We are a growers' machinery cooperative. We hire out orchard sprayers and repair them in our own workshops.
We want a radio-controlled, tracked air-blast sprayer, so that nobody has to sit in the spray.

1. We need 200 machines a year. The works cost should stay under €12,000 each. Wearing parts should be common types that our workshops can stock.
2. It carries 200 litres (200 kg) of spray liquid. Empty, it weighs no more than 450 kg, for our trailers.
3. It passes between narrow rows and under low branches: at most 1.9 m long, 1.05 m wide and 1.25 m high.
4. It sprays about 21 litres a minute at 40 bar. The air carries the spray 4 m to each side and 4 m up. The operator can shut off either side by radio.
5. It travels at 4 km/h or more, climbs a 20 % slope with a full tank, turns on the spot on grass, and holds on that slope when power is lost.
6. Mean ground pressure with a full tank is at most 35 kPa. It clears stones 60 mm high.
7. It works an 8-hour day away from the yard, spraying half of that time. Mains power is only in the yard; petrol can be brought to the rows.
8. A stop button on the machine halts travel, air and spray without relying on software. A dead machine can be towed.
9. It lives outdoors in mud, rain and corrosive spray. The tank drains without anyone lying under the machine or opening the hull. At least 3 litres of clean water are on board for washing hands.
10. Track tension is set from outside with ordinary spanners.

## Design

I start with mass, because it sets the drive. I estimate 344 kg empty and add 46 kg of allowance for the load cases. With 200 kg of liquid that makes 590 kg, or 5,790 N.

**What drives and what blows**

Ten nozzles with 1.2 mm tips pass 21 l/min at 40 bar. I choose a 30 l/min plunger pump, so the surplus returns to the tank and stirs it. The pump needs 0.0005 m³/s × 4 MPa = 2.0 kW of hydraulic power, about 2.4 kW at its shaft. The fan takes 12 N m at 2,590 rpm, or 3.3 kW.

An all-battery machine is tempting. Four hours of spraying at 5.7 kW is 23 kWh. In lead-acid blocks of 0.6 kWh and 12.5 kg that is about 475 kg, more than the whole machine may weigh. Lithium would fit, but even at €250 per kWh it takes almost half the cost aim. So a petrol engine turns fan, pump and a generator by belts, and two 48 V motors drive the tracks from four 50 Ah lead-acid blocks. With 1.7 kW for the generator the belts take 7.4 kW of the engine's 8.5 kW.

The fan could sit straight on the engine's shaft. At 3,600 rpm it would need 3.3 × (3600/2590)³ = 8.9 kW, more than the engine has. Pulleys of 95 and 132 mm bring it down to 2,590 rpm. A centrifugal clutch lets the fan stand at idle.

**Torque at the sprockets**

An 11-tooth sprocket on a 60 mm pitch track moves 660 mm a turn, an effective radius of 105 mm. I take rolling drag as 10 % of weight.

- 20 % slope, full: 5,790 × (0.196 + 0.098) = 1,700 N, or 89 N m a side.
- Spot turn on grass, friction 0.6, 694 mm of track on the ground: 5,790 × 0.6 × 0.694 / 4 = 603 N m. Over the 790 mm gauge, with drag added, that is about 1,050 N or 110 N m a side.

A 1.5 kW motor gives 4.8 N m. Through a 25:1 gearbox at 92 % that is 110 N m. For seconds the motor could give 250 N m, but the gearbox is rated at 200 N m. So the controllers are set to limit each motor to 200 / (25 × 0.92) = 8.7 N m. At 3,000 rpm the machine does 120 × 0.66 = 79 m/min, or 4.75 km/h. A spring-applied 8 N m brake on each motor holds 200 N m at the sprocket.

I size shaft, bearing and track frame for the motor's full 250 N m, in case the limit is set wrong. A track then pulls 250 / 0.105 = 2,380 N. The sprocket overhangs its flange bearing by about 79 mm, so the 25 mm shaft sees 188 N m of bending, 123 MPa, with 81 MPa of torsion. Together that is about 187 MPa, which calls for 42CrMo4 and not mild steel. The bearing takes 2,380 × 167 / 88 = 4.5 kN. The same size 205 unit carries the fan shaft, so the workshop stocks one type.

**Hull, tank and balance**

The hull is a steel box 600 mm wide between the tracks. Batteries lie low at the rear and the drive motors forward. On the deck stand the fan at the back, then engine and pump, the tank, and a narrow control cabinet in front. A full tank ahead of centre thus balances engine, batteries and fan behind it.

A towing eye on the nose would pull square on its 3 mm sheet. So a flat bar of 60 × 10 mm crosses ahead of the nose, with a 21 mm hole for the pin of a rigid towing bar. The middle bumper leg stands about 60 mm above the hole, so the pin goes in from below and needs a clip on top. Cheeks at its ends carry the pull to the hull's sides, each through two M10 bolts into welded nuts. A full machine takes 1,700 N up a 20 % slope. At twice that the plate sees 3,400 × 0.6 / 4 = 510 N m, or 129 MPa at the hole, and S235 yields at 235 MPa.

A tank wholly above the deck would stand higher or longer. I let a sump hang through the deck. The upper body holds about 183 litres after shoulders and pockets, and the sump adds 0.285 × 0.288 × 0.225 m = 18 litres. As drawn that just takes a 200 litre fill, but 1 mm more wall all round would cost 2 litres. So the body must still grow 10 mm higher, which adds 3 litres. The tank is rotationally moulded HDPE, 6 mm thick: it resists the chemicals, and its shell moulds suit 200 a year better than a blow mould.

**Keeping the tracks on**

Each side has a bent 5 mm channel as its beam, with three cast-iron rollers and a rear idler, all on sealed 6205 bearings. I leave out springs; at this speed they add wear and cost.

The idler rides in a fork inside the beam. An M10 screw pushes it back and an M16 bolt through its hollow axle clamps it. The travel is 58 mm: 18 back for a stretched track, 40 forward to take the track off. The axle is 99.2 mm long in a 100 mm beam, so it slides when slack, and the bolt springs the beam's legs onto it when tight. The sprocket is in front, so in forward driving the upper run is tight and the idler sees twice the track pull, 4.8 kN. A clamp of 40 kN at friction 0.12 on two faces holds 9.6 kN.

**Air and spray**

Eight blades of 239 mm radius turn in a 244.5 mm throat, a 5.5 mm gap, so the bearing and pedestal holes are close-fitting. The air leaves radially through an 88 mm slot between seven vanes. I estimate 11,000 m³/h, still to be tested. The five nozzles on each side share one solenoid valve.

**How it is made**

At 200 a year, and at this cost aim, nearly all structure is laser-cut and bent sheet: 3 mm for panels, 1.5 mm for covers. Hull sides and ends are S355, with inside bend radii of twice the thickness. Only the blades and vanes, 1,600 and 1,400 a year, earn injection moulds, in glass-filled nylon. The duct is spun, the rollers are sand cast, and shafts and axles are turned. Engine, pump, motors, gearboxes, tracks and all electrics but the control board are bought.

**Wires, hoses and hands**

Cables run in hangers under the deck and rise through grommets into the cabinet, which has a sealed lid and door and a filtered air inlet. The stop button cuts the 12 V feed of the spray valves, the contactor and the relays. The valves shut, the contactor drops the motor supply, one relay closes the brakes, and another earths the ignition. No processor is involved.

A 25 mm hose leads from the sump through a strainer to the pump; at 30 l/min the liquid moves at 1 m/s. A second hose leads to a drain valve behind a window in the nose's slope.

Assembly goes from the hull up: floor, sides and ends, then drives, track frames, tracks and batteries. The deck comes on with engine and generator already bolted down. Tank, fan unit, pump, belts, hoses and cabinet follow. The hull's rear end unbolts from outside for the batteries, because its nuts are welded on.

**Check against the brief**

1. Cost: not costed; quotes and shop times have to be summed against the €12,000. Lead-acid blocks, bent sheet and few moulds serve it. Wheel bearings, belts and flange bearings are standard types. Rollers and sprockets are special, so the workshops must be asked to stock them, and track makers whether 148 × 60 mm is a common size.
2. 200 litres: not shown; the litre to spare is less than the wall's scatter, until the body is higher. Mass: met on estimate, 344 kg, or 390 with the allowance; to be weighed.
3. Size: met, 1,709 × 938 × 1,093 mm against 1,900 × 1,050 × 1,250, with the transmitter lying on the roof.
4. 21 l/min at 40 bar and separate sides: met by selection. Reach of 4 m: to be tested.
5. Speed: met, 4.75 km/h against 4. Slope: met, 89 of 110 N m. Spot turn: to be tested; on grass it needs the whole rating, with the peak in reserve. Holding: met, 3,800 N against 1,135 N.
6. Pressure: met, 5,790 / (2 × 0.148 × 0.694) = 28 kPa against 35. Clearance: met, 77 mm under the bolt heads in the hull's floor against 60.
7. Working day: to be tested, with refuelling. Level travel takes about 1.1 kW, and at full engine speed the generator gives 48 V × 25 A = 1.2 kW, so it only just keeps up. Long climbs, and travel with the engine idling, draw on the batteries. Four hours of idling travel would take 4.4 kWh, and they hold 2.4. So the control board must speed the engine up as they run down, and the day's energy has to be worked out with that.
8. Stop: to be tested; the circuit uses no software. Towing: to be tested; two pull handles release the brakes, once a rigid bar is pinned to the towing plate. Down a 20 % slope a rope can't hold back the 5,790 × (0.196 − 0.098) = 570 N that drives a full machine on with its brakes released. The bar can, and the plate is sized for 3,400 N.
9. Drain: met; the valve lies 24 mm below the sump's outlet, and its lever 211 mm behind the nose's front, within arm's reach. Hand water: met, just under 4 litres above the tap against 3. Weather and corrosion: to be tested.
10. Tension: to be tested; both screws are reached from outside, but under the track a spanner has little room to swing on the M10 head. It needs 30° between grips; if the sagging track leaves less, the screw must move outward on the beam.

Some weak spots stay open. If the idler's clamp is left loose, the 3.8 kN of hard forward driving at 200 N m would bend the screw's lugs: 3,810 × 24.3 / 320 = 289 MPa in S235, over its yield. The lugs must become 12 mm thick instead of 8, for 129 MPa. The rear roller clears the idler's fork by only 1.8 mm a side, so packed mud will rub there until the fork's legs are cut back beside the roller. The four lifting loops are sized for equal shares of 1,450 N, so a full machine needs a spreader. Even then two opposite loops can end up with the whole load, 5,790 / 2 = 2,900 N each. Safe lifting is thus missed. Before release the loops must be of thicker rod, with rod, welds and hull flanges worked out for that load at the slings' angle and with the margin usual for lifting gear. The model still has the thinner loops.

design.py (build123d, millimetres) builds the pieces and their assembly, and ends with product, the parts list, where each made piece names the folder of its shop programs. Its other words: bodies: what moves as one, the first standing still; joins: how the copies of a body hold; joints: a tree, each at 0 in the pose drawn; stops: copies that meet at the end of a range; couples: gears, screws, belts and cables; rolls: how it runs on the floor; cables: drawn only; order: each copy with the way it comes from, and how far; show: about six seconds of the product at work; along: threaded on before the wire is fixed; carries: the load of its use; yearly: how many are made in a year; spec: the ratings, loads, sizes and flows of such a product; drives: what moves each axis; tools: tool points with their payload. Part 1 of 5:

FILE: design.py
"""Radio-controlled tracked orchard air-blast sprayer, 200 litres. x points forward, y to the left, z up."""

import math
from functools import cache

from build123d import *


SIDES = (-1, 1)  # right, left

# Hull and deck
HULL_X = 715  # half length
HULL_Y = 300  # half width
HULL_BOTTOM = 85
KNEE_Z = 215  # where the ends begin to slope
END_SLOPE = 30
FLOOR_X = round(HULL_X - (KNEE_Z - HULL_BOTTOM) / math.tan(math.radians(END_SLOPE)))
SIDE_T = 4
PANEL_T = 3  # floor, ends, deck and most brackets
COVER_T = 1.5
SIDE_BEND, END_BEND = 2 * SIDE_T, 2 * PANEL_T  # inside radii in S355
HULL_INSIDE = HULL_Y - SIDE_T
HULL_LEG = 40  # flanges of floor and ends
END_LIP = 18  # under the deck, it stiffens the ends against the bumpers
HULL_INSET = 22  # bolts from the edge of the side
END_BOLT_Z = (328, 250)
SLOPE_BOLTS = (40, 125)  # down the slope from the knee
FLOOR_BOLT_X = (-420, -230, 420)
FLOOR_BOLT_Z = HULL_BOTTOM + HULL_INSET
SPARE_HOLES = ((-641, 328), (-485, 304), (-485, 273), (-402, 304), (-402, 273), (150, 332), (191, 332), (641, 328))
DECK_Z = 375
DECK_Y = 345
HULL_TOP = DECK_Z - PANEL_T
DECK_BOLT_X = (-663, -457, -251, -45, 161, 408, 663)
DECK_BOLT_Y = 325
CROSS_W, CROSS_H, CROSS_WALL = 50, 25, 2  # box tube under the deck
CROSS_X = (305, -60, -310)  # the first is bolted to the sides, the others are welded to the deck
CROSS_PLATE = (74, 50, 6)
CROSS_BOLTS, CROSS_BOLT_Z = 41, 334
LOOP_X, LOOP_D, LOOP_R, LOOP_LEG, LOOP_SUNK = 560, 8, 29, 28, 6.5  # the legs are welded through the flanges of the hull's sides
LOOP_SLOT = (80, 18)  # the deck drops over the loops
VENT, VENT_ROWS, VENT_Y = (60, 8), (70, 145), range(-260, 60, 18)  # air for batteries and motors, down both slopes from the knee
HATCH, HATCH_RIM, HATCH_SCREW, HATCH_T = (200, 130), 20, 8, 2  # in the floor, under the hose clips of the sump
GROMMET, SMALL_GROMMET = (40, 32, 47), (10, 7, 14)  # hole, bore, rim
HANGER_Y, HANGER_W, HANGER_H = 166, 44, 42  # the cables lie in these under the cross tubes

# Bumpers
TUBE_D, TUBE_WALL, TUBE_R = 25, 2, 50
BUMPER_Y, BUMPER_Z, BUMPER_TOP = 175, 350, 570
REAR_BUMPER_X = -911
SPIGOT = 35  # each tube runs this far into the hull
LEG_R, LEG_LEAN = 38, 4
FRONT_LEG_Y = (-BUMPER_Y, 0, BUMPER_Y)
BAR_LENGTH = 560
FOOT_SIZE, FOOT_BOLTS = (96, 44, 6), 66
LEG_START = HULL_X + FOOT_SIZE[2] + 1
LEG_RISE = (BUMPER_TOP - BUMPER_Z - LEG_R * (1 - math.sin(math.radians(LEG_LEAN)))) / math.cos(math.radians(LEG_LEAN))
BAR_X = LEG_START + LEG_R * math.cos(math.radians(LEG_LEAN)) + LEG_RISE * math.sin(math.radians(LEG_LEAN))
TOW_X, TOW_Z, TOW_PIN = (HULL_X + 3, HULL_X + 63), (275, 285), (HULL_X + 43, 21)  # a flat bar ahead of the nose; place and width of the hole for a towing bar's pin
CHEEK_X, CHEEK_Z, CHEEK_T = 592, (265, 313), 6  # the cheeks at its ends pass between the end bolts
TOW_BOLTS = [(610, 289), (655, 289)]

# Running gear
TRACK_Y = 395  # half the gauge
TRACK_W, TRACK_PITCH, TRACK_LINKS = 148, 60, 39
TREAD_H, BAND_T, CORD = 10, 14, 9  # the cords lie 9 from the inner face
GUIDE_H, GUIDE_GAP, GUIDE_W = 20, 24, 14
WINDOW = (30, 22)
FIRST_LUG = 30  # ahead of the idler
ROLLER_R, ROLLER_W = 70, 87  # the rear roller runs between the legs of the idler's fork
ROLLER_X = (-150, 86, 322)
ROLLER_Z = TREAD_H + BAND_T + ROLLER_R
IDLER_X, IDLER_R = -372, 105
IDLER_Z = TREAD_H + BAND_T + IDLER_R
SPROCKET_X, SPROCKET_Z, SPROCKET_R, SPROCKET_TEETH = 443, 195, 96, 11
TOOTH_H, TOOTH_ROOT, TOOTH_TIP = 13, 24, 12
WHEEL_T, RIM_R, SPOKE_W = 15, 78, 38
SPROCKET_SPOKE, IDLER_SPOKE = 55, 28  # angle of a spoke
BEARING_D, BEARING_OD, BEARING_W, BEARING_RING = 25, 52, 15, 33.6  # 6205-2RS
BEARING_OUT = 38  # outer face of a wheel bearing from the wheel's middle
BEARING_IN = BEARING_OUT - BEARING_W
SEAT_R = (BEARING_OD - 0.02) / 2  # N7
JOURNAL_R = (BEARING_D - 0.02) / 2
BEAM_X = (-418, 377)
BEAM_Z = (74, 181)
BEAM_W, BEAM_T, BEAM_CORNER = 110, 5, 20
BEAM_INSIDE = BEAM_W / 2 - BEAM_T
AXLE_PLAY = 0.4  # at each end, for the beam's bends and coat; the M16 bolts spring its legs onto the axles
AXLE_HALF = BEAM_INSIDE - AXLE_PLAY
SLOT_FRONT, SLOT_W = -303, 17  # the idler's slot: front centre, width
TENSION = (-18, 40)  # travel of the idler: back for a stretched track, forward to take the track off
WHEEL_SLOT = 30  # in the top of the beam, for idler and sprocket
LUG_T, LUG_W, LUG_TOP = 8, 30, 214  # the guide lugs of the sagging upper run pass over these
FORK_LUG_X, FIXED_LUG_X, SCREW_Z, SCREW_L = -168, -95, 200, 150
FORK_T, FORK_W = 4, 2 * AXLE_HALF - 0.6  # narrower than the axles, so the beam's legs never pinch it
FORK_TOP = BEAM_Z[1] - BEAM_T - 0.3
FORK_WEB = (-262, -145)
SPACER_OD = 32
SLIDE_NUT, TONGUE = ((-16, 27), 32, 16), ((11, 27), SLOT_W - 0.4, 4)  # x from the idler's axle, width, thickness
MOUNT_X, MOUNT_Z, MOUNT_T = (-95, 370), (92, 215), 8
MOUNT_BOLT_X, MOUNT_BOLT_Z = (-50, 121, 288), 194
MOUNT_SCREW_X = (-30, 215)  # from inside the hull
RIB_X = (-75, 165, 355)

# Track drive
REDUCER_Y, REDUCER_HALF, PINION_OFFSET, REDUCER_INPUT, REDUCTION = 228, 53, 63, 95, 25
HOLLOW_HALF, REDUCER_PCD, REDUCER_TAPPED, SHAFT_PLAY = 56, 95, 14, 0.5  # eight M8 in each output face
SPACER_T, SPACER_D, SUNK = HULL_INSIDE - REDUCER_Y - REDUCER_HALF, 125, 18.2
SHAFT_INNER = REDUCER_Y - HOLLOW_HALF - SHAFT_PLAY  # the washer seats on the shaft, so its bolt loads no bearing
MOTOR_L, MOTOR_D, MOTOR_FLANGE, MOTOR_BOLTS, MOTOR_FLANGE_T = 180, 104, 114, 92, 10
MOTOR_X, MOTOR_Z = SPROCKET_X - REDUCER_INPUT, SPROCKET_Z + PINION_OFFSET
BRAKE_D, BRAKE_L, BRAKE_PCD = 103, 42.8, 90
BRAKE_LEVER, BRAKE_YOKE, RELEASES = 98, (8, 16), [(x, 315) for x in (-190, -150)]  # a cable from each brake's lever ends at a handle in the left side
UNIT_SIDE, UNIT_BOLTS, UNIT_FLANGE, UNIT_RING = 95, 70, 14, (1.7, 35.8)  # flanged bearing unit UCF205
SET_SCREW_Z, SET_SCREW_ANGLES = 30.8, (60, 180)
SHAFT_HOLE = 44
KEY_W, KEY_H, KEY_DEPTH, KEYWAY = 8, 7, 4, 3.3  # DIN 6885
SPROCKET_BORE, SPROCKET_HUB_L, SPROCKET_SPIGOT, DRIVE_KEY_L = 30, 56, 48, 50
SPROCKET_FACE = TRACK_Y + WHEEL_T / 2
DRIVE_KEYS = ((REDUCER_Y, DRIVE_KEY_L, BEARING_D), (SPROCKET_FACE - SPROCKET_HUB_L / 2, DRIVE_KEY_L, SPROCKET_BORE))  # middle, length, shaft
WASHER_D, WASHER_T = 38, 5
END_THREAD = (10, 1.5, 25, 31)  # in each shaft end: size, pitch, tapped, drilled
AXLE_THREAD = (16, 2, 25, 31)

# Batteries
BATTERY = (223, 120, 175)
BATTERY_X, BATTERY_Y, POST_X, POST_H = -368, (-180, -60, 60, 180), 85, 10
BATTERY_Z = HULL_BOTTOM + PANEL_T + COVER_T
STRAP_Y, STRAP_BOLT_Y, STRAP_W = 243, 264, 40
PAD_W, PAD_T, PAD_SQUEEZED = 20, 6, 4  # foam takes up the scatter of the batteries
STRAP_TOP = BATTERY_Z + BATTERY[2] + PAD_SQUEEZED
POST_FUSE = (32, 16)  # a terminal fuse's stud, beside and above its post
EQUALISER = (40, 124, 27)

# Fan unit
FAN_Z = 705
RING_R, RING_X, RING_BOTTOM, RING_T = 345, -688, 431, 2
BACK_X = -598  # rear face of the back plate
GAP = BACK_X - RING_X - RING_T
BACK_LEG_Y = 255
TIE_Y, TIE_Z, TIE_EDGE = 243, (610, 664), 18  # the hoops brace the back plate against the belts' pull
DUCT_R, DUCT_L, DUCT_T, DUCT_RIM, DUCT_FLARE, DUCT_LIP = 250, 155, 1.5, 276, 12, 3
THROAT_R = DUCT_R - DUCT_T - DUCT_LIP - 1
GUARD_BOLT_R, GUARD_ANGLES = 269, range(0, 360, 60)
VANE_R, VANE_ANGLES, STAY_ANGLES = 320, (5, 35, 65, 90, 115, 145, 175), (-50, -25, 205, 230)  # from the right side, over the top
VANE_LENGTH, VANE_THICK, VANE_WALL, VANE_DRAFT = 120, 30, 2.5, 0.7
NOZZLE_R, NOZZLE_STEP = 315, 30
NOZZLE_ANGLES = (*range(-40, 90, NOZZLE_STEP), *range(100, 230, NOZZLE_STEP))
NOZZLE_AIMS = (0, *NOZZLE_ANGLES[1:-1], 180)  # the lowest two spray level, over the floor of the outlet
TEE_BACK, TEE_HALF, SOCKET, G14 = 16, 25, 12, 13.16  # G1/4
SWIVEL, ORIFICE = (14, 30), 1.2  # the head, from the rear face of the ring; ten tips pass 21 l/min at 40 bar
BLADES, BLADE_R, BLADE_T = 8, 239, 4.5
BLADE_ROWS = ((50, 17, 0), (102, 34, 0), (120, 37, 20), (140, 40, 34), (165, 44, 37), (205, 49, 35), (245, 54, 33))  # radius, half width, pitch
BLADE_BOLT_R = (64, 88)
FAN_DISC_R, FAN_DISC_T, FAN_HUB_L, FAN_SHOULDER, FAN_SPIGOT = 100, 6, 46, 34, 44
FAN_HUB_X = BACK_X - UNIT_RING[1]
PEDESTAL_X, PEDESTAL_Y, PEDESTAL_H, PEDESTAL_BOLTS = -544, 68, 110, (176, 70)
FAN_PULLEY_X, FAN_PULLEY_L = PEDESTAL_X + UNIT_RING[1], 43
FAN_KEY_L = 32
FAN_KEY_X = (FAN_HUB_X - FAN_HUB_L / 2, FAN_PULLEY_X + FAN_PULLEY_L / 2)

# Engine, pump, generator and belts
ENGINE = (-420, 90, 582)  # centre of the output face
ENGINE_SHAFT_Z, ENGINE_SHAFT_L, FUEL_CAP = 133, 88, (170, -100)
PUMP_PLAY, GENERATOR_PLAY = (-14, 14), (-32, 14)  # along y, to fit and tighten their belts; the engine is fixed
ENGINE_FEET = [(x, y) for x in (60, 163) for y in (-97.5, 97.5)]
THROTTLE, THROTTLE_BOLTS = ((140, 195), (-112, -87), (-10, 40)), ((150, 30), (185, 0))  # the actuator on the engine
BED_X, BED_Y, BED_T = (-400, -215), (-24, 204), 4
PUMP = (-340, -114, 525)  # middle of the crankshaft
PUMP_FOOT_Z, PUMP_HOLES_X, PUMP_HOLES_Y = 455, 75, (-38, 30)
PUMP_COVER, PUMP_COVER_PCD, PUMP_HUB = 94, 75, (96, 122)  # rear bearing cover and the pulley's seat, from the middle of the crankshaft
RAIL_WEB, RAIL_BOLT, RAIL_L = 60, 80, 130
HEAD_Y = -280  # the pump's manifolds
DELIVERY_Z, SUCTION_Z = 563, 518
REGULATOR_X, CHAMBER_X, GAUGE_X, COCK_X = -441, -362, -290, (-415, -325)
COCK_WAY, COCK_SEAT, COCK_BALL, COCK_L = Vector(-0.55, -0.8, -0.25).normalized(), 37, 45, 66
CHAMBER_Z, GAUGE_SEAT, GAUGE_Z, PORT_DEEP = 596, 585, 618, 9
GENERATOR = (-470, 183, 455)  # centre of its flange
GENERATOR_BOLTS, GENERATOR_L = 70, 85
BELT_W, BELT_H, WEDGE_H, BELT_TOP, BELT_FLANK = 13, 8, 10, 3.3, 19  # section AX; the pump's is a wedge belt, XPA
GROOVE_DEPTH, SMALL_FLANK, SMALL_UP_TO = 14.3, 17, 118  # ISO 4183, for A and SPA alike; small pulleys have the steeper flank
FAN_BELT_X, PUMP_BELT_X, GENERATOR_BELT_X = (-491, -476), -452, -434
SMALL_PULLEY, CLUTCH_PULLEY, FAN_PULLEY, PUMP_PULLEY = 71, 95, 132, 250  # pitch diameters: fan 2590 rpm, pump 1020 rpm
ENGINE_PULLEY_X, ENGINE_PULLEY_L = -463, 40
TENSIONER, TENSIONER_L, JOCKEY_ARM, JOCKEY_LEAN, JOCKEY_PULLEY, JOCKEY_W = (0, 487), 79, 100, 34, 80, 32  # on the slack run of the fan belts
PUMP_GUARD = ((25, 383), (25, 945), (-170, 945), (-212, 890), (-247, 680), (-247, 383))  # y, z; it shuts the belts off from the pump's controls
PUMP_GUARD_DEEP, PUMP_GUARD_RIB = 42, (740, 930, 20)
BELT_GUARD_X, BELT_GUARD_Y, BELT_GUARD_Z = (-515, -421), 150, (396, 762, 885)  # on the left: foot, top of its front, top of its side
BELT_GUARD_SCREWS = [(-497, z) for z in (412, 672)]

# Bay
BAY_Y, BAY_CREASE, BAY_EAVES, BAY_RIDGE = 265, 695, (232, 897), (183, 948)
REAR_HOOP_X, FRONT_HOOP_X, ROOF_X = (-580, -479), (-115, -84), (-533, -84)
HOOP_NOTCH = (32, 620, 653)
HOOP_BOLT_Y = 284
POST_SCREW_Z, SADDLE_T = (446, 410), 1  # the upper screw holds the return hose's clip
ROOF_SCREWS = [(x, y) for x in (-505, sum(FRONT_HOOP_X) / 2) for y in (-140, -40, 40, 140)]
PUMP_GUARD_SCREW = (-456, -150)  # through a slot in the roof
TRANSMITTER, TRANSMITTER_TURN, TRANSMITTER_STOP = (-407, -60), 12, (14, -30, 80)

# Tanks and plumbing
TANK_X, TANK_Y, TANK_TOP, TANK_WALL = (-58, 505), 312, 957, 6
TANK_SHOULDER, TANK_EDGE, TANK_CROWN, TANK_FOOT, TANK_ROOT = 122, 16, 3600, 12, 3  # radii
TANK_MIDDLE = sum(TANK_X) / 2
SUMP_X, SUMP_Y, SUMP_Z = (-25, 272), 150, 150
POCKET_Y, POCKET_Z, POCKET_DEEP = ((-5, 230), (-190, -130)), (470, 900), 36  # they stiffen the rear wall, and the wide one gives the engine its air
POCKET_CORNER, POCKET_EDGE, POCKET_DRAFT = 24, 12, 5
NECK_D, NECK_SEAT, NECK_TOP, NECK_LEDGE = 150, 970, 992, 3
LID_D, LID_Z = 170, (962, 1006)
OUTLET, RETURN = (90, 0, SUMP_Z), (TANK_X[0], -276, 473)
TEE_DROP, TEE_ARM = 24, 24  # the tee under the sump feeds the strainer and the drain
DRAIN, DRAIN_BALL, DRAIN_NECK, G1 = (480, 100, SUMP_Z - TEE_DROP), 24, 20, 33.25  # the valve stands on the floor, behind the nose's slope
DRAIN_WINDOW, DRAIN_WINDOW_AT = (110, 90), (185, DRAIN[1] + 15)  # in the slope, for its outlet and lever: down from the knee, across
LEVEL_Y, LEVEL_Z, LEVEL_OUT, LEVEL_TAIL, LEVEL_PILOT = -276, (415, 590), 17, (10, 28), 12
BOSS_D, BOSS_L = 30, 30
REAR_BOSSES = [(y, 410) for y in (-200, 200)]
FRONT_BOSSES = [(y, z) for y in (-240, 240) for z in (430, 690)]
STRAINER = (-163, -200)
STRAINER_IN, STRAINER_OUT, STRAINER_WAY = (-220, -200, 515), (*STRAINER, 668), Vector(-0.45, -0.7, -0.55).normalized()
STRAINER_PAD, STRAINER_BOLT_Z, STRAINER_T = 38, (590, 630), 5
PUMP_IN, PUMP_IN_WAY = Vector(-378, -324, SUCTION_Z), Vector(1, 0, 0.2).normalized()
PUMP_RETURN = (-487, -288, 565)
VALVES = [(-655, y) for y in (-120, 120)]
VALVE_PORT, VALVE_PORT_Z, VALVE_EARS = 30, 23, ((28, -34), (-28, 34))
BIG_HOSE, RETURN_HOSE, SPRAY_HOSE, LEVEL_HOSE = (32, 25), (20, 13), (10, 6), (12, 8)  # outside, bore
BARB = 30
WASH_X, WASH_Y, WASH_Z, WASH_WALL, WASH_EDGE = (520, 628), (-210, 260), (773, 885), 4, 10
WASH_NECKS, WASH_NECK_TOP = ((583, 40, 46), (597, -165, 36)), 902  # x, y, diameter
WASH_BOSSES = [(595, y) for y in (-140, 140)]
WASH_TAP, WASH_PORT, TAP_SOCKET, TAP_REACH, G12 = (590, WASH_Y[1], 801), 12, 18, 84, 20.96  # the spout hangs outside the deck

# Cabinet
CABINET_X, CABINET_Y, CABINET_TOP, CABINET_KNEE = (535, 713), 295, 759, 637
WALL_X = CABINET_X[0] + PANEL_T  # the electrics stand on this face
CABINET_SCREWS = ((555, 724), (555, 549))
CABINET_FOOT = (622, 406)
LID_SCREWS = [(556, y) for y in (-232, 274)]
SEAL_T, SEAL_GAP = 4, 2.7  # foam under lid and door, free and squeezed
DOOR, DOOR_Z, DOOR_RIM = (510, 264), 518, 30  # in the front, for wiring, fuses and controllers
FILTER, FILTER_SIZE, FILTER_HOLES, FILTER_MAT, FILTER_DEEP = (635, 476), 116, 104, 92, 12  # the cooler blows out, and air comes in here
CHARGE_SOCKET, CHARGE_SOCKET_DEEP, CHARGE_PINS = (630, 650), 30, (-5, 5)
COOLER, COOLER_SIZE, COOLER_HOLES, COOLER_DEEP = (618, 678), 60, 50, 25
CONVERTER, CONVERTER_EARS = (632, 621), 108
AERIAL_HOLE, PATCH = (580, 722), (575, -272)
ISOLATOR, ISOLATOR_DEEP, ISOLATOR_STUDS, STOP_DEEP, STOP_TRAVEL = (640, 560), 54, (-12, 12), 47, 5
LAMP, LAMP_LEAD, AERIAL, STOP = (70, 0), (70, 30), (16, -120), (60, 200)  # down the lid's slope, across
CONTROLLERS = [(y, 530) for y in (-140, 140)]  # inside of the cabinet
CONTACTOR, FUSE, RECEIVER, REGULATOR, BOARD_AT = (0, 455), (0, 555), (-170, 690), (120, 690), (-30, 690)
CONVERTER_FUSE, CHARGE_FUSE = ((s * 54, FUSE[1]) for s in SIDES)
STOP_RELAY, IGNITION_RELAY = ((s * 218, 530) for s in SIDES)
CONTROLLER_HOLES = [(x, y) for x in (-42, 42) for y in (-92, 92)]
CONTACTOR_HOLES, FUSE_HOLES, RELAY_HOLES = ((-36, 0), (36, 0)), ((0, -48), (0, 48)), ((0, -34), (0, 34))
RECEIVER_HOLES, REGULATOR_HOLES = ((-38, 0), (38, 0)), ((-58, 0), (58, 0))
BOARD, BOARD_INSET, STANDOFF = (120, 80, 1.6), 5, 10
BOARD_HOLES = [(x * (BOARD[0] / 2 - BOARD_INSET), y * (BOARD[1] / 2 - BOARD_INSET)) for x in SIDES for y in SIDES]
PLUGS = {"supply": (-43, -27), "right valve": (-28, -30), "left valve": (-15, -30), "engine": (0, -30), "contactor": (15, -30), "lamp": (28, -30), "cooler": (41, -30),
         "receiver": (-38, 31), "right drive": (-18, 31), "left drive": (4, 31), "stop": (40, 31)}  # sockets on the board
GROMMETS = [(650, -140), (650, 0), (650, 140), (-530, 60), (-650, 0), STRAINER_IN[:2], (-220, -66)]

# Fasteners
CLEAR = {3: 3.4, 4: 4.5, 5: 5.5, 6: 6.6, 8: 9, 10: 11, 16: 17}
CLOSE = {8: 8.4, 10: 10.5}  # where the bolts place the fan in its throat
PITCH = {3: 0.5, 4: 0.7, 5: 0.8, 6: 1, 8: 1.25, 10: 1.5, 16: 2}
FLANGE_BOLT = {5: (8, 5.4, 11.8, 1), 6: (10, 6.6, 14.2, 1.1), 8: (13, 8.1, 18, 1.2), 10: (15, 9.2, 22.3, 1.5), 16: (21, 14.4, 35, 2.4)}  # DIN 6921: flats, height, flange, its edge
HEXAGON = {4: (7, 2.8, 3.2, 5), 5: (8, 3.5, 4.7, 6.2), 10: (16, 6.4, 8.4, 11.4)}  # ISO 4017 and 10511: flats, head, nut, nut with its ring
ROUND_HEAD = {3: (5.6, 2.4), 4: (8, 3.1), 5: (9.5, 3.7), 6: (10.5, 3.3)}
WELD_NUT = {5: (8, 5, 15.5), 6: (10, 7, 18.5), 8: (13, 10, 22.5), 10: (16, 13, 26.5)}  # DIN 977: flats, height, flange

PX, NX, PY, NY, PZ, NZ = (1, 0, 0), (-1, 0, 0), (0, 1, 0), (0, -1, 0), (0, 0, 1), (0, 0, -1)
CUT = Mode.SUBTRACT


# Places


def at(point, way=PZ, x=None):
    """A place whose z axis points that way."""
    return Location(Plane(origin=point, x_dir=x or (PY if abs(Vector(way).X) > 0.99 else Vector(PX) - Vector(way) * Vector(way).X), z_dir=way))


def outward(s, x, y, z):
    """On the right (-1) or left (1) side, looking out."""
    return at((x, s * y, z), (0, s, 0))


def on_ring(angle, r, x):
    """Round the fan's axis: z forward, x outward."""
    c, s = math.cos(math.radians(angle)), math.sin(math.radians(angle))
    return at((x, -r * c, FAN_Z + r * s), PX, (0, -c, s))


def on_lid(down, y):
    """On the slope of the cabinet's lid."""
    return Pos(CABINET_KNEE, y, CABINET_TOP + COVER_T) * Rot(0, 45, 0) * Pos(down, 0, 0)


def on_wall(y, z):
    return at((WALL_X, y, z), PX)


def square(a, b=None):
    return [(x * a / 2, y * (b or a) / 2) for x in SIDES for y in SIDES]


def polar(r, angle):
    return r * math.cos(math.radians(angle)), r * math.sin(math.radians(angle))


def spot(place, *point):
    return (place * Pos(*point)).position


def way_of(place, way=PZ):
    return spot(place, *way) - place.position


FLIP = Rot(180, 0, 0)
HALF_TURN = Rot(0, 0, 180)
slope_bolts = [(HULL_X - polar(k, END_SLOPE)[0] - polar(HULL_INSET, END_SLOPE)[1], KNEE_Z - polar(k, END_SLOPE)[1] + polar(HULL_INSET, END_SLOPE)[0]) for k in SLOPE_BOLTS]
end_bolts = [(HULL_X - HULL_INSET, z) for z in END_BOLT_Z] + slope_bolts
hull_bolts = [(e * x, z) for e in SIDES for x, z in end_bolts] + [(x, FLOOR_BOLT_Z) for x in FLOOR_BOLT_X]
cross_bolts = [(CROSS_X[0] + e * CROSS_BOLTS / 2, CROSS_BOLT_Z) for e in SIDES]
unit_bolts = [(SPROCKET_X + x, SPROCKET_Z + z) for x, z in square(UNIT_BOLTS)]
reducer_holes = [polar(REDUCER_PCD / 2, a) for a in range(0, 360, 45)]
tie_bolts = [(s * TIE_Y, z) for s in SIDES for z in TIE_Z]
deck_bolts = [(x, s * DECK_BOLT_Y) for s in SIDES for x in DECK_BOLT_X]
loop_places = [Pos(e * LOOP_X, s * DECK_BOLT_Y, DECK_Z) for e in SIDES for s in SIDES]
down_slope = Vector(FLOOR_X - HULL_X, 0, HULL_BOTTOM - KNEE_Z).normalized()
slope = Plane((HULL_X, 0, KNEE_Z), down_slope, down_slope.cross(Vector(PY)))  # under the nose: x runs down from the knee
hatch_screws = [(OUTLET[0] + x, OUTLET[1] + y) for x, y in square(*(size + 2 * HATCH_SCREW for size in HATCH))]
door_screws = [(k * (DOOR[0] - DOOR_RIM) / 6, e * (DOOR[1] - DOOR_RIM) / 2) for k in (-3, -1, 1, 3) for e in SIDES] + [(s * (DOOR[0] - DOOR_RIM) / 2, 0) for s in SIDES]
bed_bolts = [(x, ENGINE[1] + y) for x in (BED_X[0] - 21, BED_X[1] + 21) for y in (-75, 75)]
cover_bolts = [(PUMP[0] - PUMP_COVER, PUMP[1] + y, PUMP[2] + z) for y, z in (polar(PUMP_COVER_PCD / 2, a) for a in range(45, 360, 90))]
wheel_axes = [(IDLER_X, IDLER_Z), *((x, ROLLER_Z) for x in ROLLER_X)]
wheel_places = [outward(s, x, TRACK_Y, z) for s in SIDES for x, z in wheel_axes]
idler_places, roller_places = wheel_places[::4], [p for k, p in enumerate(wheel_places) if k % 4]
bearing_places = [p * turn * Pos(0, 0, BEARING_IN) for p in wheel_places for turn in (FLIP, Pos())]
bumper_feet = [at((-HULL_X, s * BUMPER_Y, BUMPER_Z), NX) for s in SIDES] + [at((HULL_X, y, BUMPER_Z), PX) for y in FRONT_LEG_Y]
motor_places = [at((MOTOR_X, s * REDUCER_Y, MOTOR_Z), NX, PZ) for s in SIDES]
unit_places = [outward(s, SPROCKET_X, HULL_Y, SPROCKET_Z) for s in SIDES] + [at((BACK_X, 0, FAN_Z), NX), at((PEDESTAL_X, 0, FAN_Z), PX)]
fan_place = at((FAN_HUB_X, 0, FAN_Z), NX, PZ)
blade_places = [fan_place * Rot(0, 0, 360 / BLADES * k + 15) * Pos(0, 0, FAN_SHOULDER + FAN_DISC_T + BLADE_T / 2) for k in range(BLADES)]
blade_bolts = [polar(r, 360 / BLADES * k + 15) for k in range(BLADES) for r in BLADE_BOLT_R]
nozzle_places = [on_ring(a, NOZZLE_R, RING_X) for a in NOZZLE_ANGLES]
aimed_places = [p * Rot(0, 0, a - aim) for p, a, aim in zip(nozzle_places, NOZZLE_ANGLES, NOZZLE_AIMS)]
tensioner_place = at((BACK_X + PANEL_T, *TENSIONER), PX, (0, *polar(1, 90 + JOCKEY_LEAN)))
jockey = spot(tensioner_place, JOCKEY_ARM, 0, sum(FAN_BELT_X) / 2 - BACK_X - PANEL_T)
ring_bolts = [on_ring(a, VANE_R, RING_X) * FLIP for a in VANE_ANGLES + STAY_ANGLES]
washer_places = [p for s in SIDES for p in (outward(s, SPROCKET_X, SPROCKET_FACE, SPROCKET_Z), outward(s, SPROCKET_X, SHAFT_INNER, SPROCKET_Z) * FLIP)]
washer_places += [at((FAN_HUB_X - FAN_HUB_L, 0, FAN_Z), NX), at((FAN_PULLEY_X + FAN_PULLEY_L, 0, FAN_Z), PX), at((ENGINE[0] - ENGINE_SHAFT_L - 1, *ENGINE[1:]), NX)]
washer_places += [at((PUMP[0] - PUMP_HUB[1], *PUMP[1:]), NX)]
wall_units = [*((c, CONTROLLER_HOLES) for c in CONTROLLERS), (CONTACTOR, CONTACTOR_HOLES), (RECEIVER, RECEIVER_HOLES), (REGULATOR, REGULATOR_HOLES),
              *((p, FUSE_HOLES) for p in (FUSE, CONVERTER_FUSE, CHARGE_FUSE)), *((p, RELAY_HOLES) for p in (STOP_RELAY, IGNITION_RELAY))]
wall_screws = [(y + u, z + v) for (y, z), ears in wall_units for u, v in ears]
board_posts = [(BOARD_AT[0] + u, BOARD_AT[1] + v) for u, v in BOARD_HOLES]
feet = {  # what is bolted to the deck's weld nuts: thickness of the foot, holes
    "Back plate": (PANEL_T, [(BACK_X + 24, y) for y in (-200, -70, 70, 200)]),
    "Hoop": (PANEL_T, [(x, s * HOOP_BOLT_Y) for s in SIDES for x in (REAR_HOOP_X[0] + 22, REAR_HOOP_X[1] - 22)]),
    "Post": (SIDE_T, [(sum(FRONT_HOOP_X) / 2, s * HOOP_BOLT_Y) for s in SIDES]),
    "Rail": (PANEL_T, [(PUMP[0] + x, PUMP[1] + y) for x, y in square(2 * RAIL_BOLT, 80)]),
    "Generator foot": (SIDE_T, [(GENERATOR[0] - 26, GENERATOR[1] + sum(GENERATOR_PLAY) / 2 + y) for y in (-45, 45)]),
    "Strainer foot": (STRAINER_T, [(STRAINER[0] + x, STRAINER[1] + STRAINER_PAD + 24) for x in (-14, 14)]),
    "Tank foot": (SIDE_T, [(TANK_X[0] - BOSS_L - 30, y) for y, _ in REAR_BOSSES]),
    "Valve": (PANEL_T, [(x + u, y + v) for x, y in VALVES for u, v in VALVE_EARS]),
    "Cabinet": (PANEL_T, [(CABINET_X[0] + 23, y) for y in (-230, 230)] + [(CABINET_FOOT[0], s * (CABINET_Y - 25)) for s in SIDES]),
}
weld_nuts = [p for _, points in feet.values() for p in points]


# Features that many pieces share; each works on the part that is being built


def block(x, y, z, r=0, about=None, mode=Mode.ADD):
    """A box between two x, two y and two z, with its edges (or those along one axis) rounded."""
    box = Solid.make_box(x[1] - x[0], y[1] - y[0], z[1] - z[0], Plane((x[0], y[0], z[0])))
    add(box.fillet(r, box.edges().filter_by(about) if about else box.edges()) if r else box, mode=mode)


def rod(start, way, length, d, r=0, mode=Mode.ADD):
    """A round boss or bore; r rounds its far end."""
    bar = Solid.make_cylinder(d / 2, length, Plane(origin=start, z_dir=way))
    add(bar.fillet(r, bar.edges().filter_by(GeomType.CIRCLE).sort_by(Axis(start, way))[-1:]) if r else bar, mode=mode)


def hexagon(start, way, length, flats):
    with BuildSketch(Plane(at(start, Vector(way).normalized()))) as outline:
        RegularPolygon(flats / 2, 6, major_radius=False)
    extrude(outline.sketch, amount=length)


def holes(points, way, d, reach=12):
    """Holes through what lies within reach of each point."""
    add([Solid.make_cylinder(d / 2, 2 * reach, Plane(origin=Vector(p) - Vector(way) * reach, z_dir=way)) for p in points], mode=CUT)


def foot_slots(points, play, turn=90):
    """Slots in a foot on the deck, which let it slide that far back and forth along y (or x)."""
    shift = Vector(polar(-sum(play) / 2, turn))
    with BuildSketch(Plane.XY.offset(DECK_Z)) as slots:
        with Locations(*[Vector(p) + shift for p in points]):
            SlotCenterToCenter(play[1] - play[0], CLEAR[8], rotation=turn)
    extrude(slots.sketch, amount=SIDE_T, mode=CUT)


def turned(profile, mode=Mode.ADD):
    """A body of revolution about z, from radii and heights."""
    add(Solid.revolve(Face(Wire.make_polygon([(r, 0, z) for r, z in profile])), 360, Axis.Z), mode=mode)


def bent_line(points, radii):
    """Straights and arcs through corner points."""
    edges, last = [], points[0]
    for a, b, c, r in zip(points, points[1:], points[2:], radii):
        u, v = (a - b).normalized(), (c - b).normalized()
        back = r / math.tan(math.radians(u.get_angle(v)) / 2)
        edges += [Edge.make_line(last, b + u * back), Edge.make_tangent_arc(b + u * back, -u, b + v * back)]
        last = b + v * back
    return edges + [Edge.make_line(last, points[-1])]


def folded(plane, points, t, r=None):
    """The section of a bent sheet. The points follow one face, the metal lies to their left, r is the inside radius."""
    r, line = r or t, [Vector(p) for p in points]
    ways = [(b - a).normalized() for a, b in zip(line, line[1:])]
    normals = [Vector(-w.Y, w.X) for w in ways]
    other = [p + (m + n) * (t / (1 + m.dot(n))) for p, m, n in zip(line, normals[:1] + normals, normals + normals[-1:])]
    left = [u.cross(v).Z > 0 for u, v in zip(ways, ways[1:])]
    edges = bent_line(line, [r + t * k for k in left]) + bent_line(other, [r + t * (not k) for k in left])
    face = Face(Wire(edges + [Edge.make_line(line[0], other[0]), Edge.make_line(line[-1], other[-1])]))
    return plane * (face if face.normal_at().Z > 0 else -face)


def channel(half, leg):
    return [(-half, leg), (-half, 0), (half, 0), (half, leg)]


def flanged(points, half, t, leg, gaps, *lip_end, r=None):
    """A sheet bent along y, with a flange on both sides of its last panels; gaps are the flanges' set-backs, and a plain lip may follow."""
    r = r or t
    extrude(folded(Plane.XZ, [*points, *lip_end], t, r), amount=half - r - t, both=True)
    for a, b, (first, last) in zip(points[-len(gaps) - 1:], points[-len(gaps):], gaps):
        start, run = Vector(a[0], 0, a[1]), Vector(b[0] - a[0], 0, b[1] - a[1])
        extrude(folded(Plane(start + run.normalized() * first, PY, run), channel(half, leg), t, r), amount=run.length - first - last)


def lip(a, b, way, leg):
    """A flange bent that way from the edge a to b of a cover's outer face; way x (b - a) points off the cover."""
    run = Vector(b) - Vector(a)
    extrude(folded(Plane(a, Vector(way).cross(run), run), [(-1, 0), (2 * COVER_T, 0), (2 * COVER_T, leg)], COVER_T), amount=run.length)


def keyway(bore, length):
    block((0, bore / 2 + KEYWAY), (-KEY_W / 2, KEY_W / 2), (0, length), mode=CUT)


def key_seat(z, length, shaft):
    with BuildSketch(Plane((shaft / 2 - KEY_DEPTH, 0, z), PZ, PX)) as slot:
        SlotOverall(length, KEY_W)
    extrude(slot.sketch, amount=KEY_H, mode=CUT)


def tapped_end(z, way, thread):
    """A tapped hole on the axis, from the end at z."""
    d, pitch, tapped, drilled = thread
    core = (d - pitch) / 2
    turned([(0, z), (d / 2, z), (d / 2, z + way * tapped), (core, z + way * tapped), (core, z + way * drilled), (0, z + way * (drilled + core * math.tan(math.radians(20))))], CUT)


def pipe(path, d, bore):
    with BuildSketch(Plane(origin=path @ 0, z_dir=path % 0)) as section:
        Circle(d / 2)
        if bore:
            Circle(bore / 2, mode=CUT)
    sweep(section.sketch, path=path)


def two_arcs(a, u, b, v):
    """A smooth way from a, heading u, to b, heading v."""
    run, spread = b - a, 2 * (1 - u.dot(v))
    reach = (math.sqrt(run.dot(u + v) ** 2 + spread * run.dot(run)) - run.dot(u + v)) / spread
    middle = (a + b + (u - v) * reach) / 2
    return [Edge.make_tangent_arc(a, u, middle), Edge.make_tangent_arc(middle, (run - (u + v) * reach).normalized(), b)]


def hose(size, start, start_way, between, end, end_way, grip):
    """A hose that lies straight on its two fittings."""
    points = [Vector(start) + Vector(start_way) * grip, *map(Vector, between), Vector(end) - Vector(end_way) * grip]
    ways = [Vector(start_way), *(((c - b).normalized() + (b - a).normalized()).normalized() for a, b, c in zip(points, points[1:], points[2:])), Vector(end_way)]
    arcs = [arc for ends in zip(points, ways, points[1:], ways[1:]) for arc in two_arcs(*ends)]
    with BuildPart() as part:
        pipe(Wire([Edge.make_line(start, points[0]), *arcs, Edge.make_line(points[-1], end)]), *size)
    return part.part


def mirrored(half):
    """A whole profile from its half above z = 0."""
    return half + [(r, -z) for r, z in reversed(half)]


# Hull


def make_right_side():
    with BuildPart() as side:
        extrude(folded(Plane.YZ, [(-HULL_INSIDE, HULL_BOTTOM), (-HULL_INSIDE, HULL_TOP), (-DECK_Y, HULL_TOP)], SIDE_T, SIDE_BEND), amount=HULL_X, both=True)
        with BuildSketch(Plane.XZ):
            for e in SIDES:
                Polygon(*[(e * HULL_X, KNEE_Z), (e * FLOOR_X, HULL_BOTTOM), (e * HULL_X, HULL_BOTTOM)][::e], align=None)
        extrude(amount=DECK_Y, both=True, mode=CUT)
        tens = TOW_BOLTS + hull_bolts + unit_bolts + [(x, MOUNT_BOLT_Z) for x in MOUNT_BOLT_X] + [(x, FLOOR_BOLT_Z) for x in MOUNT_SCREW_X]
        for d, points in ((CLEAR[10], tens), (CLEAR[8], cross_bolts + list(SPARE_HOLES)), (SHAFT_HOLE, [(SPROCKET_X, SPROCKET_Z)])):
            holes([(x, -HULL_Y, z) for x, z in points], PY, d)
        holes([(x, -DECK_BOLT_Y, HULL_TOP) for x in DECK_BOLT_X], PZ, CLEAR[6])
        holes([(e * LOOP_X + f * LOOP_R, -DECK_BOLT_Y, HULL_TOP) for e in SIDES for f in SIDES], PZ, LOOP_D + 0.3)
    return side.part


def make_left_side():
    other = mirror(make_right_side(), Plane.XZ)
    with BuildPart() as side:
        add(other)
        holes([(x, HULL_Y, z) for x, z in RELEASES], PY, CLEAR[10])
    return side.part


def hull_end(legs):
    """An end of the hull, for bumper legs at these y."""
    flanged([(FLOOR_X, HULL_BOTTOM), (HULL_X, KNEE_Z), (HULL_X, HULL_TOP)], HULL_INSIDE, PANEL_T, HULL_LEG, ((24, 25), (24, END_BEND + 2 * PANEL_T)), (HULL_X - END_LIP, HULL_TOP), r=END_BEND)
    holes([(x, s * HULL_INSIDE, z) for s in SIDES for x, z in end_bolts], PY, CLEAR[10])
    with BuildSketch(Plane.YZ.offset(HULL_X)) as notches:  # for the tubes; they run on through the lip's bend
        with Locations(*[(y, HULL_TOP) for y in legs]):
            SlotCenterToCenter(2 * (HULL_TOP - BUMPER_Z), TUBE_D + 2, rotation=90)
    extrude(notches.sketch, amount=-END_BEND - PANEL_T - 0.5, mode=CUT)
    holes([(HULL_X, y + e * FOOT_BOLTS / 2, BUMPER_Z) for y in legs for e in SIDES], PX, CLEAR[8])
    slope_slots([(down, y) for down in VENT_ROWS for y in VENT_Y], VENT)


def slope_slots(points, size):
    with BuildSketch(slope) as slots:
        with Locations(*points):
            SlotOverall(*size)
    extrude(slots.sketch, amount=-PANEL_T, mode=CUT)


def make_hull_end():
    with BuildPart() as end:
        hull_end((-BUMPER_Y, BUMPER_Y))
    return end.part


def make_hull_nose():
    with BuildPart() as nose:
        hull_end(FRONT_LEG_Y)
        with BuildSketch(slope):
            with Locations(DRAIN_WINDOW_AT):
                RectangleRounded(*DRAIN_WINDOW, 12)
        extrude(amount=-PANEL_T, mode=CUT)
    return nose.part


def make_drain_bracket():
    x, z = DRAIN[0], HULL_BOTTOM + PANEL_T
    with BuildPart() as bracket:
        extrude(folded(Plane.XZ, [(x - 30, z), (x, z), (x, DRAIN[2] + 25)], PANEL_T), amount=28, both=True)
        holes([(x, 0, DRAIN[2])], PX, 34)
    return bracket.part


def make_hull_floor():
    with BuildPart() as floor:
        extrude(folded(Plane((0, 0, HULL_BOTTOM), PY, PX), channel(HULL_INSIDE, HULL_LEG), PANEL_T), amount=FLOOR_X - 2, both=True)
        holes([(x, s * HULL_INSIDE, FLOOR_BOLT_Z) for s in SIDES for x in FLOOR_BOLT_X + MOUNT_SCREW_X], PY, CLEAR[10])
        holes([(BATTERY_X, s * STRAP_BOLT_Y, HULL_BOTTOM) for s in SIDES], PZ, CLEAR[8])
        holes([(*p, HULL_BOTTOM) for p in hatch_screws], PZ, CLEAR[6])
        with BuildSketch(Plane((*OUTLET[:2], HULL_BOTTOM))):
            RectangleRounded(*HATCH, HATCH_RIM)
        extrude(amount=PANEL_T, mode=CUT)
    return floor.part


def make_hatch():
    with BuildPart() as hatch:
        with BuildSketch(Plane((*OUTLET[:2], HULL_BOTTOM))):
            RectangleRounded(*(size + 2 * HATCH_RIM for size in HATCH), 12)
        extrude(amount=-HATCH_T)
        holes([(*p, HULL_BOTTOM) for p in hatch_screws], PZ, CLEAR[6])
    return hatch.part


def make_deck():
    with BuildPart() as deck:
        with BuildSketch(Plane.XY.offset(HULL_TOP)):
            RectangleRounded(2 * HULL_X, 2 * DECK_Y, 3)
            with Locations((sum(SUMP_X) / 2, 0)):
                RectangleRounded(SUMP_X[1] - SUMP_X[0] + 8, 2 * SUMP_Y + 8, TANK_EDGE, mode=CUT)  # the tank's sump hangs through
            with Locations(*[tuple(p.position)[:2] for p in loop_places]):
                SlotOverall(*LOOP_SLOT, mode=CUT)
            for d, points in ((CLEAR[6], deck_bolts), (CLEAR[8], weld_nuts + bed_bolts), (GROMMET[0], GROMMETS)):
                with Locations(*points):
                    Circle(d / 2, mode=CUT)
        extrude(amount=PANEL_T)
    return deck.part


CROSS_HALF = HULL_INSIDE - CROSS_PLATE[2]


def make_cross_tube():
    with BuildPart() as tube:
        with BuildSketch(Plane.XZ):
            RectangleRounded(CROSS_W, CROSS_H, 2 * CROSS_WALL)
            RectangleRounded(CROSS_W - 2 * CROSS_WALL, CROSS_H - 2 * CROSS_WALL, CROSS_WALL, mode=CUT)
        extrude(amount=CROSS_HALF, both=True)
    return tube.part


def make_cross_plate():
    w, h, t = CROSS_PLATE
    with BuildPart() as plate:
        block((-w / 2, w / 2), (-t / 2, t / 2), (HULL_TOP - h, HULL_TOP), 4, Axis.Y)
        holes([(x - CROSS_X[0], 0, z) for x, z in cross_bolts], PY, CLEAR[8])
        holes([(0, 0, HULL_TOP - CROSS_H / 2)], PY, 6)  # vents the tube
    return plate.part


def make_cable_hanger():
    top, half = HULL_TOP - CROSS_H, HANGER_W / 2
    with BuildPart() as hanger:
        extrude(folded(Plane.YZ, [(HANGER_W, top), (half, top), (half, top - HANGER_H), (-half, top - HANGER_H), (-half, top - 20)], COVER_T), amount=12, both=True)
    return hanger.part


def loop_line():
    rear, front = Vector(-LOOP_R, 0, LOOP_LEG), Vector(LOOP_R, 0, LOOP_LEG)
    return [Edge.make_line((-LOOP_R, 0, -LOOP_SUNK), rear), Edge.make_tangent_arc(rear, PZ, front), Edge.make_line(front, (LOOP_R, 0, -LOOP_SUNK))]


def make_lifting_loop():
    with BuildPart() as loop:
        pipe(Wire(loop_line()), LOOP_D, 0)
    return loop.part


REAR_BUMPER = [Vector(x, s * BUMPER_Y, z) for s in SIDES for x, z in ((SPIGOT - HULL_X, BUMPER_Z), (REAR_BUMPER_X, BUMPER_Z), (REAR_BUMPER_X, BUMPER_TOP))[::-s]]
FRONT_LEG = [Vector(HULL_X - SPIGOT, 0, BUMPER_Z), Vector(LEG_START + LEG_R * math.tan(math.radians(45 - LEG_LEAN / 2)), 0, BUMPER_Z), Vector(BAR_X, 0, BUMPER_TOP)]
LEG_SHORT = 5  # the leg ends this far under the bar's axis


def make_rear_bumper():
    with BuildPart() as bumper:
        pipe(Wire(bent_line(REAR_BUMPER, [TUBE_R] * 4)), TUBE_D, TUBE_D - 2 * TUBE_WALL)
    return bumper.part


def leg_line():
    a, b, c = FRONT_LEG
    return bent_line([a, b, c - (c - b).normalized() * LEG_SHORT], [LEG_R])


def make_bumper_leg():
    with BuildPart() as leg:
        pipe(Wire(leg_line()), TUBE_D, TUBE_D - 2 * TUBE_WALL)
        holes(FRONT_LEG[-1:], PY, TUBE_D, TUBE_D)  # saddle for the bar
    return leg.part


def make_bumper_bar():
    with BuildPart() as bar:
        Cylinder(TUBE_D / 2, BAR_LENGTH)
        Cylinder(TUBE_D / 2 - TUBE_WALL, BAR_LENGTH, mode=CUT)
    return bar.part


def make_bumper_foot():
    with BuildPart() as foot:
        with BuildSketch():
            RectangleRounded(*FOOT_SIZE[:2], 8)
            Circle(TUBE_D / 2 + 0.2, mode=CUT)
            with GridLocations(FOOT_BOLTS, 0, 2, 1):
                Circle(CLEAR[8] / 2, mode=CUT)
        extrude(amount=FOOT_SIZE[2])
    return foot.part


def make_towing_plate():
    pin, d = TOW_PIN
    with BuildPart() as plate:
        block(TOW_X, (-HULL_Y, HULL_Y), TOW_Z)
        holes([(pin, 0, TOW_Z[0])], PZ, d)
    return plate.part


def make_towing_cheek():
    with BuildPart() as cheek:
        block((CHEEK_X, TOW_X[1]), (-CHEEK_T / 2, CHEEK_T / 2), CHEEK_Z, 8, Axis.Y)
        holes([(x, 0, z) for x, z in TOW_BOLTS], PY, CLEAR[10])
    return cheek.part


def make_battery_tray():
    with BuildPart() as tray:
        extrude(folded(Plane.XZ, channel(BATTERY[0] / 2 + COVER_T + PAD_SQUEEZED, 30), COVER_T), amount=BATTERY_Y[-1] + BATTERY[1] / 2 - 5, both=True)
    return tray.part


def make_battery_strap():
    foot, top, y = HULL_BOTTOM + PANEL_T, STRAP_TOP, STRAP_Y
    with BuildPart() as strap:
        extrude(folded(Plane.YZ, [(-y - 37, foot), (-y, foot), (-y, top), (y, top), (y, foot), (y + 37, foot)], PANEL_T), amount=STRAP_W / 2, both=True)
        holes([(0, s * STRAP_BOLT_Y, foot) for s in SIDES], PZ, CLEAR[8])
    return strap.part

# Running gear


def make_track_beam():
    (x0, x1), (z0, z1) = BEAM_X, BEAM_Z
    with BuildPart() as beam:
        extrude(folded(Plane.YZ.offset(x0), [(BEAM_W / 2, z0), (BEAM_W / 2, z1), (-BEAM_W / 2, z1), (-BEAM_W / 2, z0)], BEAM_T), amount=x1 - x0)
        fillet(beam.edges().filter_by(Axis.Y).group_by(Axis.Z)[0], BEAM_CORNER)
        with BuildSketch(Plane.XZ):
            with Locations(*wheel_axes[1:]):
                Circle(CLEAR[16] / 2)
            rear = IDLER_X + TENSION[0] + 0.5
            with Locations(((rear + SLOT_FRONT) / 2, IDLER_Z)):
                SlotCenterToCenter(SLOT_FRONT - rear, SLOT_W)
        extrude(amount=BEAM_W, both=True, mode=CUT)
        top, half = (z1 - BEAM_T, z1), WHEEL_SLOT / 2
        block((x0 - half, IDLER_X + TENSION[1] + IDLER_R), (-half, half), top, 5, Axis.Z, CUT)  # for the idler
        block((SPROCKET_X - SPROCKET_R - 2 * TOOTH_H, x1 + half), (-half, half), top, 5, Axis.Z, CUT)  # for the sprocket
        block((FORK_LUG_X + TENSION[0] - LUG_T, FORK_LUG_X + TENSION[1] + LUG_T / 2), (-LUG_W / 2 - 1, LUG_W / 2 + 1), top, mode=CUT)  # the fork's lug slides here
        block((FIXED_LUG_X - LUG_T / 2 - 0.2, FIXED_LUG_X + LUG_T / 2 + 0.2), (-LUG_W / 2 - 0.2, LUG_W / 2 + 0.2), top, mode=CUT)
    return beam.part


def make_beam_mount():
    with BuildPart() as mount:
        block(MOUNT_X, (-MOUNT_T / 2, MOUNT_T / 2), MOUNT_Z, 8, Axis.Y)
        holes([(x, 0, ROLLER_Z) for x in ROLLER_X[1:]], PY, 44)  # way in for the inner axle bolts
        holes([(x, 0, MOUNT_BOLT_Z) for x in MOUNT_BOLT_X] + [(x, 0, FLOOR_BOLT_Z) for x in MOUNT_SCREW_X], PY, CLEAR[10])
    return mount.part


def make_beam_rib():
    inner, wall, top = HULL_Y + MOUNT_T, TRACK_Y - BEAM_W / 2, BEAM_Z[1]
    with BuildPart() as rib:
        with BuildSketch(Plane.YZ):
            Polygon((inner, MOUNT_Z[0]), (wall, BEAM_Z[0] + 4), (wall, top - 2 * BEAM_T), (inner, top), align=None)
        extrude(amount=MOUNT_T / 2, both=True)
    return rib.part


def make_tension_lug():
    with BuildPart() as lug:
        block((-LUG_T / 2, LUG_T / 2), (-LUG_W / 2, LUG_W / 2), (FORK_TOP, LUG_TOP))
        fillet(lug.edges().filter_by(Axis.X).group_by(Axis.Z)[-1], 12)
        holes([(0, 0, SCREW_Z)], PX, CLEAR[10])
    return lug.part


def make_idler_fork():
    tip, low, mouth = IDLER_X - 14, IDLER_Z - 29, SPACER_OD + 0.4
    with BuildPart() as fork:
        extrude(folded(Plane.YZ.offset(tip), [(FORK_W / 2, low), (FORK_W / 2, FORK_TOP), (-FORK_W / 2, FORK_TOP), (-FORK_W / 2, low)], FORK_T), amount=FORK_WEB[1] - tip)
        with BuildSketch(Plane.XZ):
            Polygon((tip, IDLER_Z + 29), (FORK_WEB[0], IDLER_Z + 34), (FORK_WEB[0], FORK_TOP), (tip, FORK_TOP), align=None)  # open over the idler
            Polygon((IDLER_X + 45, low), (FORK_WEB[1], low), (FORK_WEB[1], IDLER_Z - 4), (FORK_WEB[0], IDLER_Z - 4), align=None)  # clears the roller's axle
            with Locations((IDLER_X - 20 - 0.2, IDLER_Z)):
                SlotCenterToCenter(40, mouth)
        extrude(amount=FORK_W, both=True, mode=CUT)
    return fork.part


SEAT = [(SEAT_R - 3, BEARING_IN), (SEAT_R, BEARING_IN), (SEAT_R, BEARING_OUT - 1), (SEAT_R + 1, BEARING_OUT)]
ROLLER_FACE = [(ROLLER_R - 9, BEARING_OUT), (ROLLER_R - 7, ROLLER_W / 2)]
ROLLER_TREAD = [(ROLLER_R - 1.5, ROLLER_W / 2), (ROLLER_R, ROLLER_W / 2 - 1.5), (ROLLER_R, 34)]
ROLLER_WAIST = [(40, 23.5), (36, 21), (34, 17)]  # the guide lugs pass here


def make_roller():
    with BuildPart() as roller:
        turned(mirrored(SEAT + ROLLER_FACE + ROLLER_TREAD + ROLLER_WAIST))
    return roller.part


IDLER_SPIGOT = 66
IDLER_HUB = [(IDLER_SPIGOT / 2 - 1, BEARING_OUT), (IDLER_SPIGOT / 2, BEARING_OUT - 1), (IDLER_SPIGOT / 2, -WHEEL_T / 2), (35, -WHEEL_T / 2), (35, 1 - BEARING_OUT), (34, -BEARING_OUT)]


def make_idler_hub():
    with BuildPart() as hub:
        turned(SEAT + IDLER_HUB + [(r, -z) for r, z in reversed(SEAT)])
    return hub.part


def spoke_windows(rim, angle, hub):
    with BuildSketch() as windows:
        Circle(rim)
        Circle(hub, mode=CUT)
        for turn in (0, 90):
            Rectangle(3 * rim, SPOKE_W, rotation=angle + turn, mode=CUT)
        fillet(windows.vertices(), 4)
    extrude(windows.sketch, amount=WHEEL_T, both=True, mode=CUT)


def make_idler_wheel():
    with BuildPart() as wheel:
        Cylinder(IDLER_R, WHEEL_T)
        spoke_windows(RIM_R + 8, IDLER_SPOKE, IDLER_SPIGOT / 2 + 13)
        Cylinder(IDLER_SPIGOT / 2 + 0.15, WHEEL_T, mode=CUT)
    return wheel.part


def belt_line(wheels):
    """Straights and arcs round wheels (x, y, radius) that are given anticlockwise, from the first wheel on."""
    pairs = list(zip(wheels, wheels[1:] + wheels[:1]))
    normals = [math.degrees(math.atan2(b[1] - a[1], b[0] - a[0]) - math.acos((a[2] - b[2]) / math.dist(a[:2], b[:2]))) for a, b in pairs]
    rim = lambda w, angle: Vector(w[:2]) + Vector(polar(w[2], angle))
    edges = []
    for (a, b), n, m in zip(pairs, normals, normals[1:] + normals[:1]):
        edges += [Edge.make_line(rim(a, n), rim(b, n)), Edge.make_three_point_arc(rim(b, n), rim(b, n + (m - n) % 360 / 2), rim(b, m))]
    return Wire(edges)


def track_line(depth):
    return belt_line([(IDLER_X, IDLER_Z, IDLER_R + depth), (ROLLER_X[-1], ROLLER_Z, ROLLER_R + depth), (SPROCKET_X, SPROCKET_Z, SPROCKET_R + depth)])


def track_links(offset):
    """A place on the cords for each link: x along the track, z outward."""
    cords = track_line(CORD)
    steps = [((FIRST_LUG + offset) / cords.length + k / TRACK_LINKS) % 1 for k in range(TRACK_LINKS)]
    return [Location(Plane(cords @ u, cords % u, (cords % u).cross(Vector(PZ)))) for u in steps]
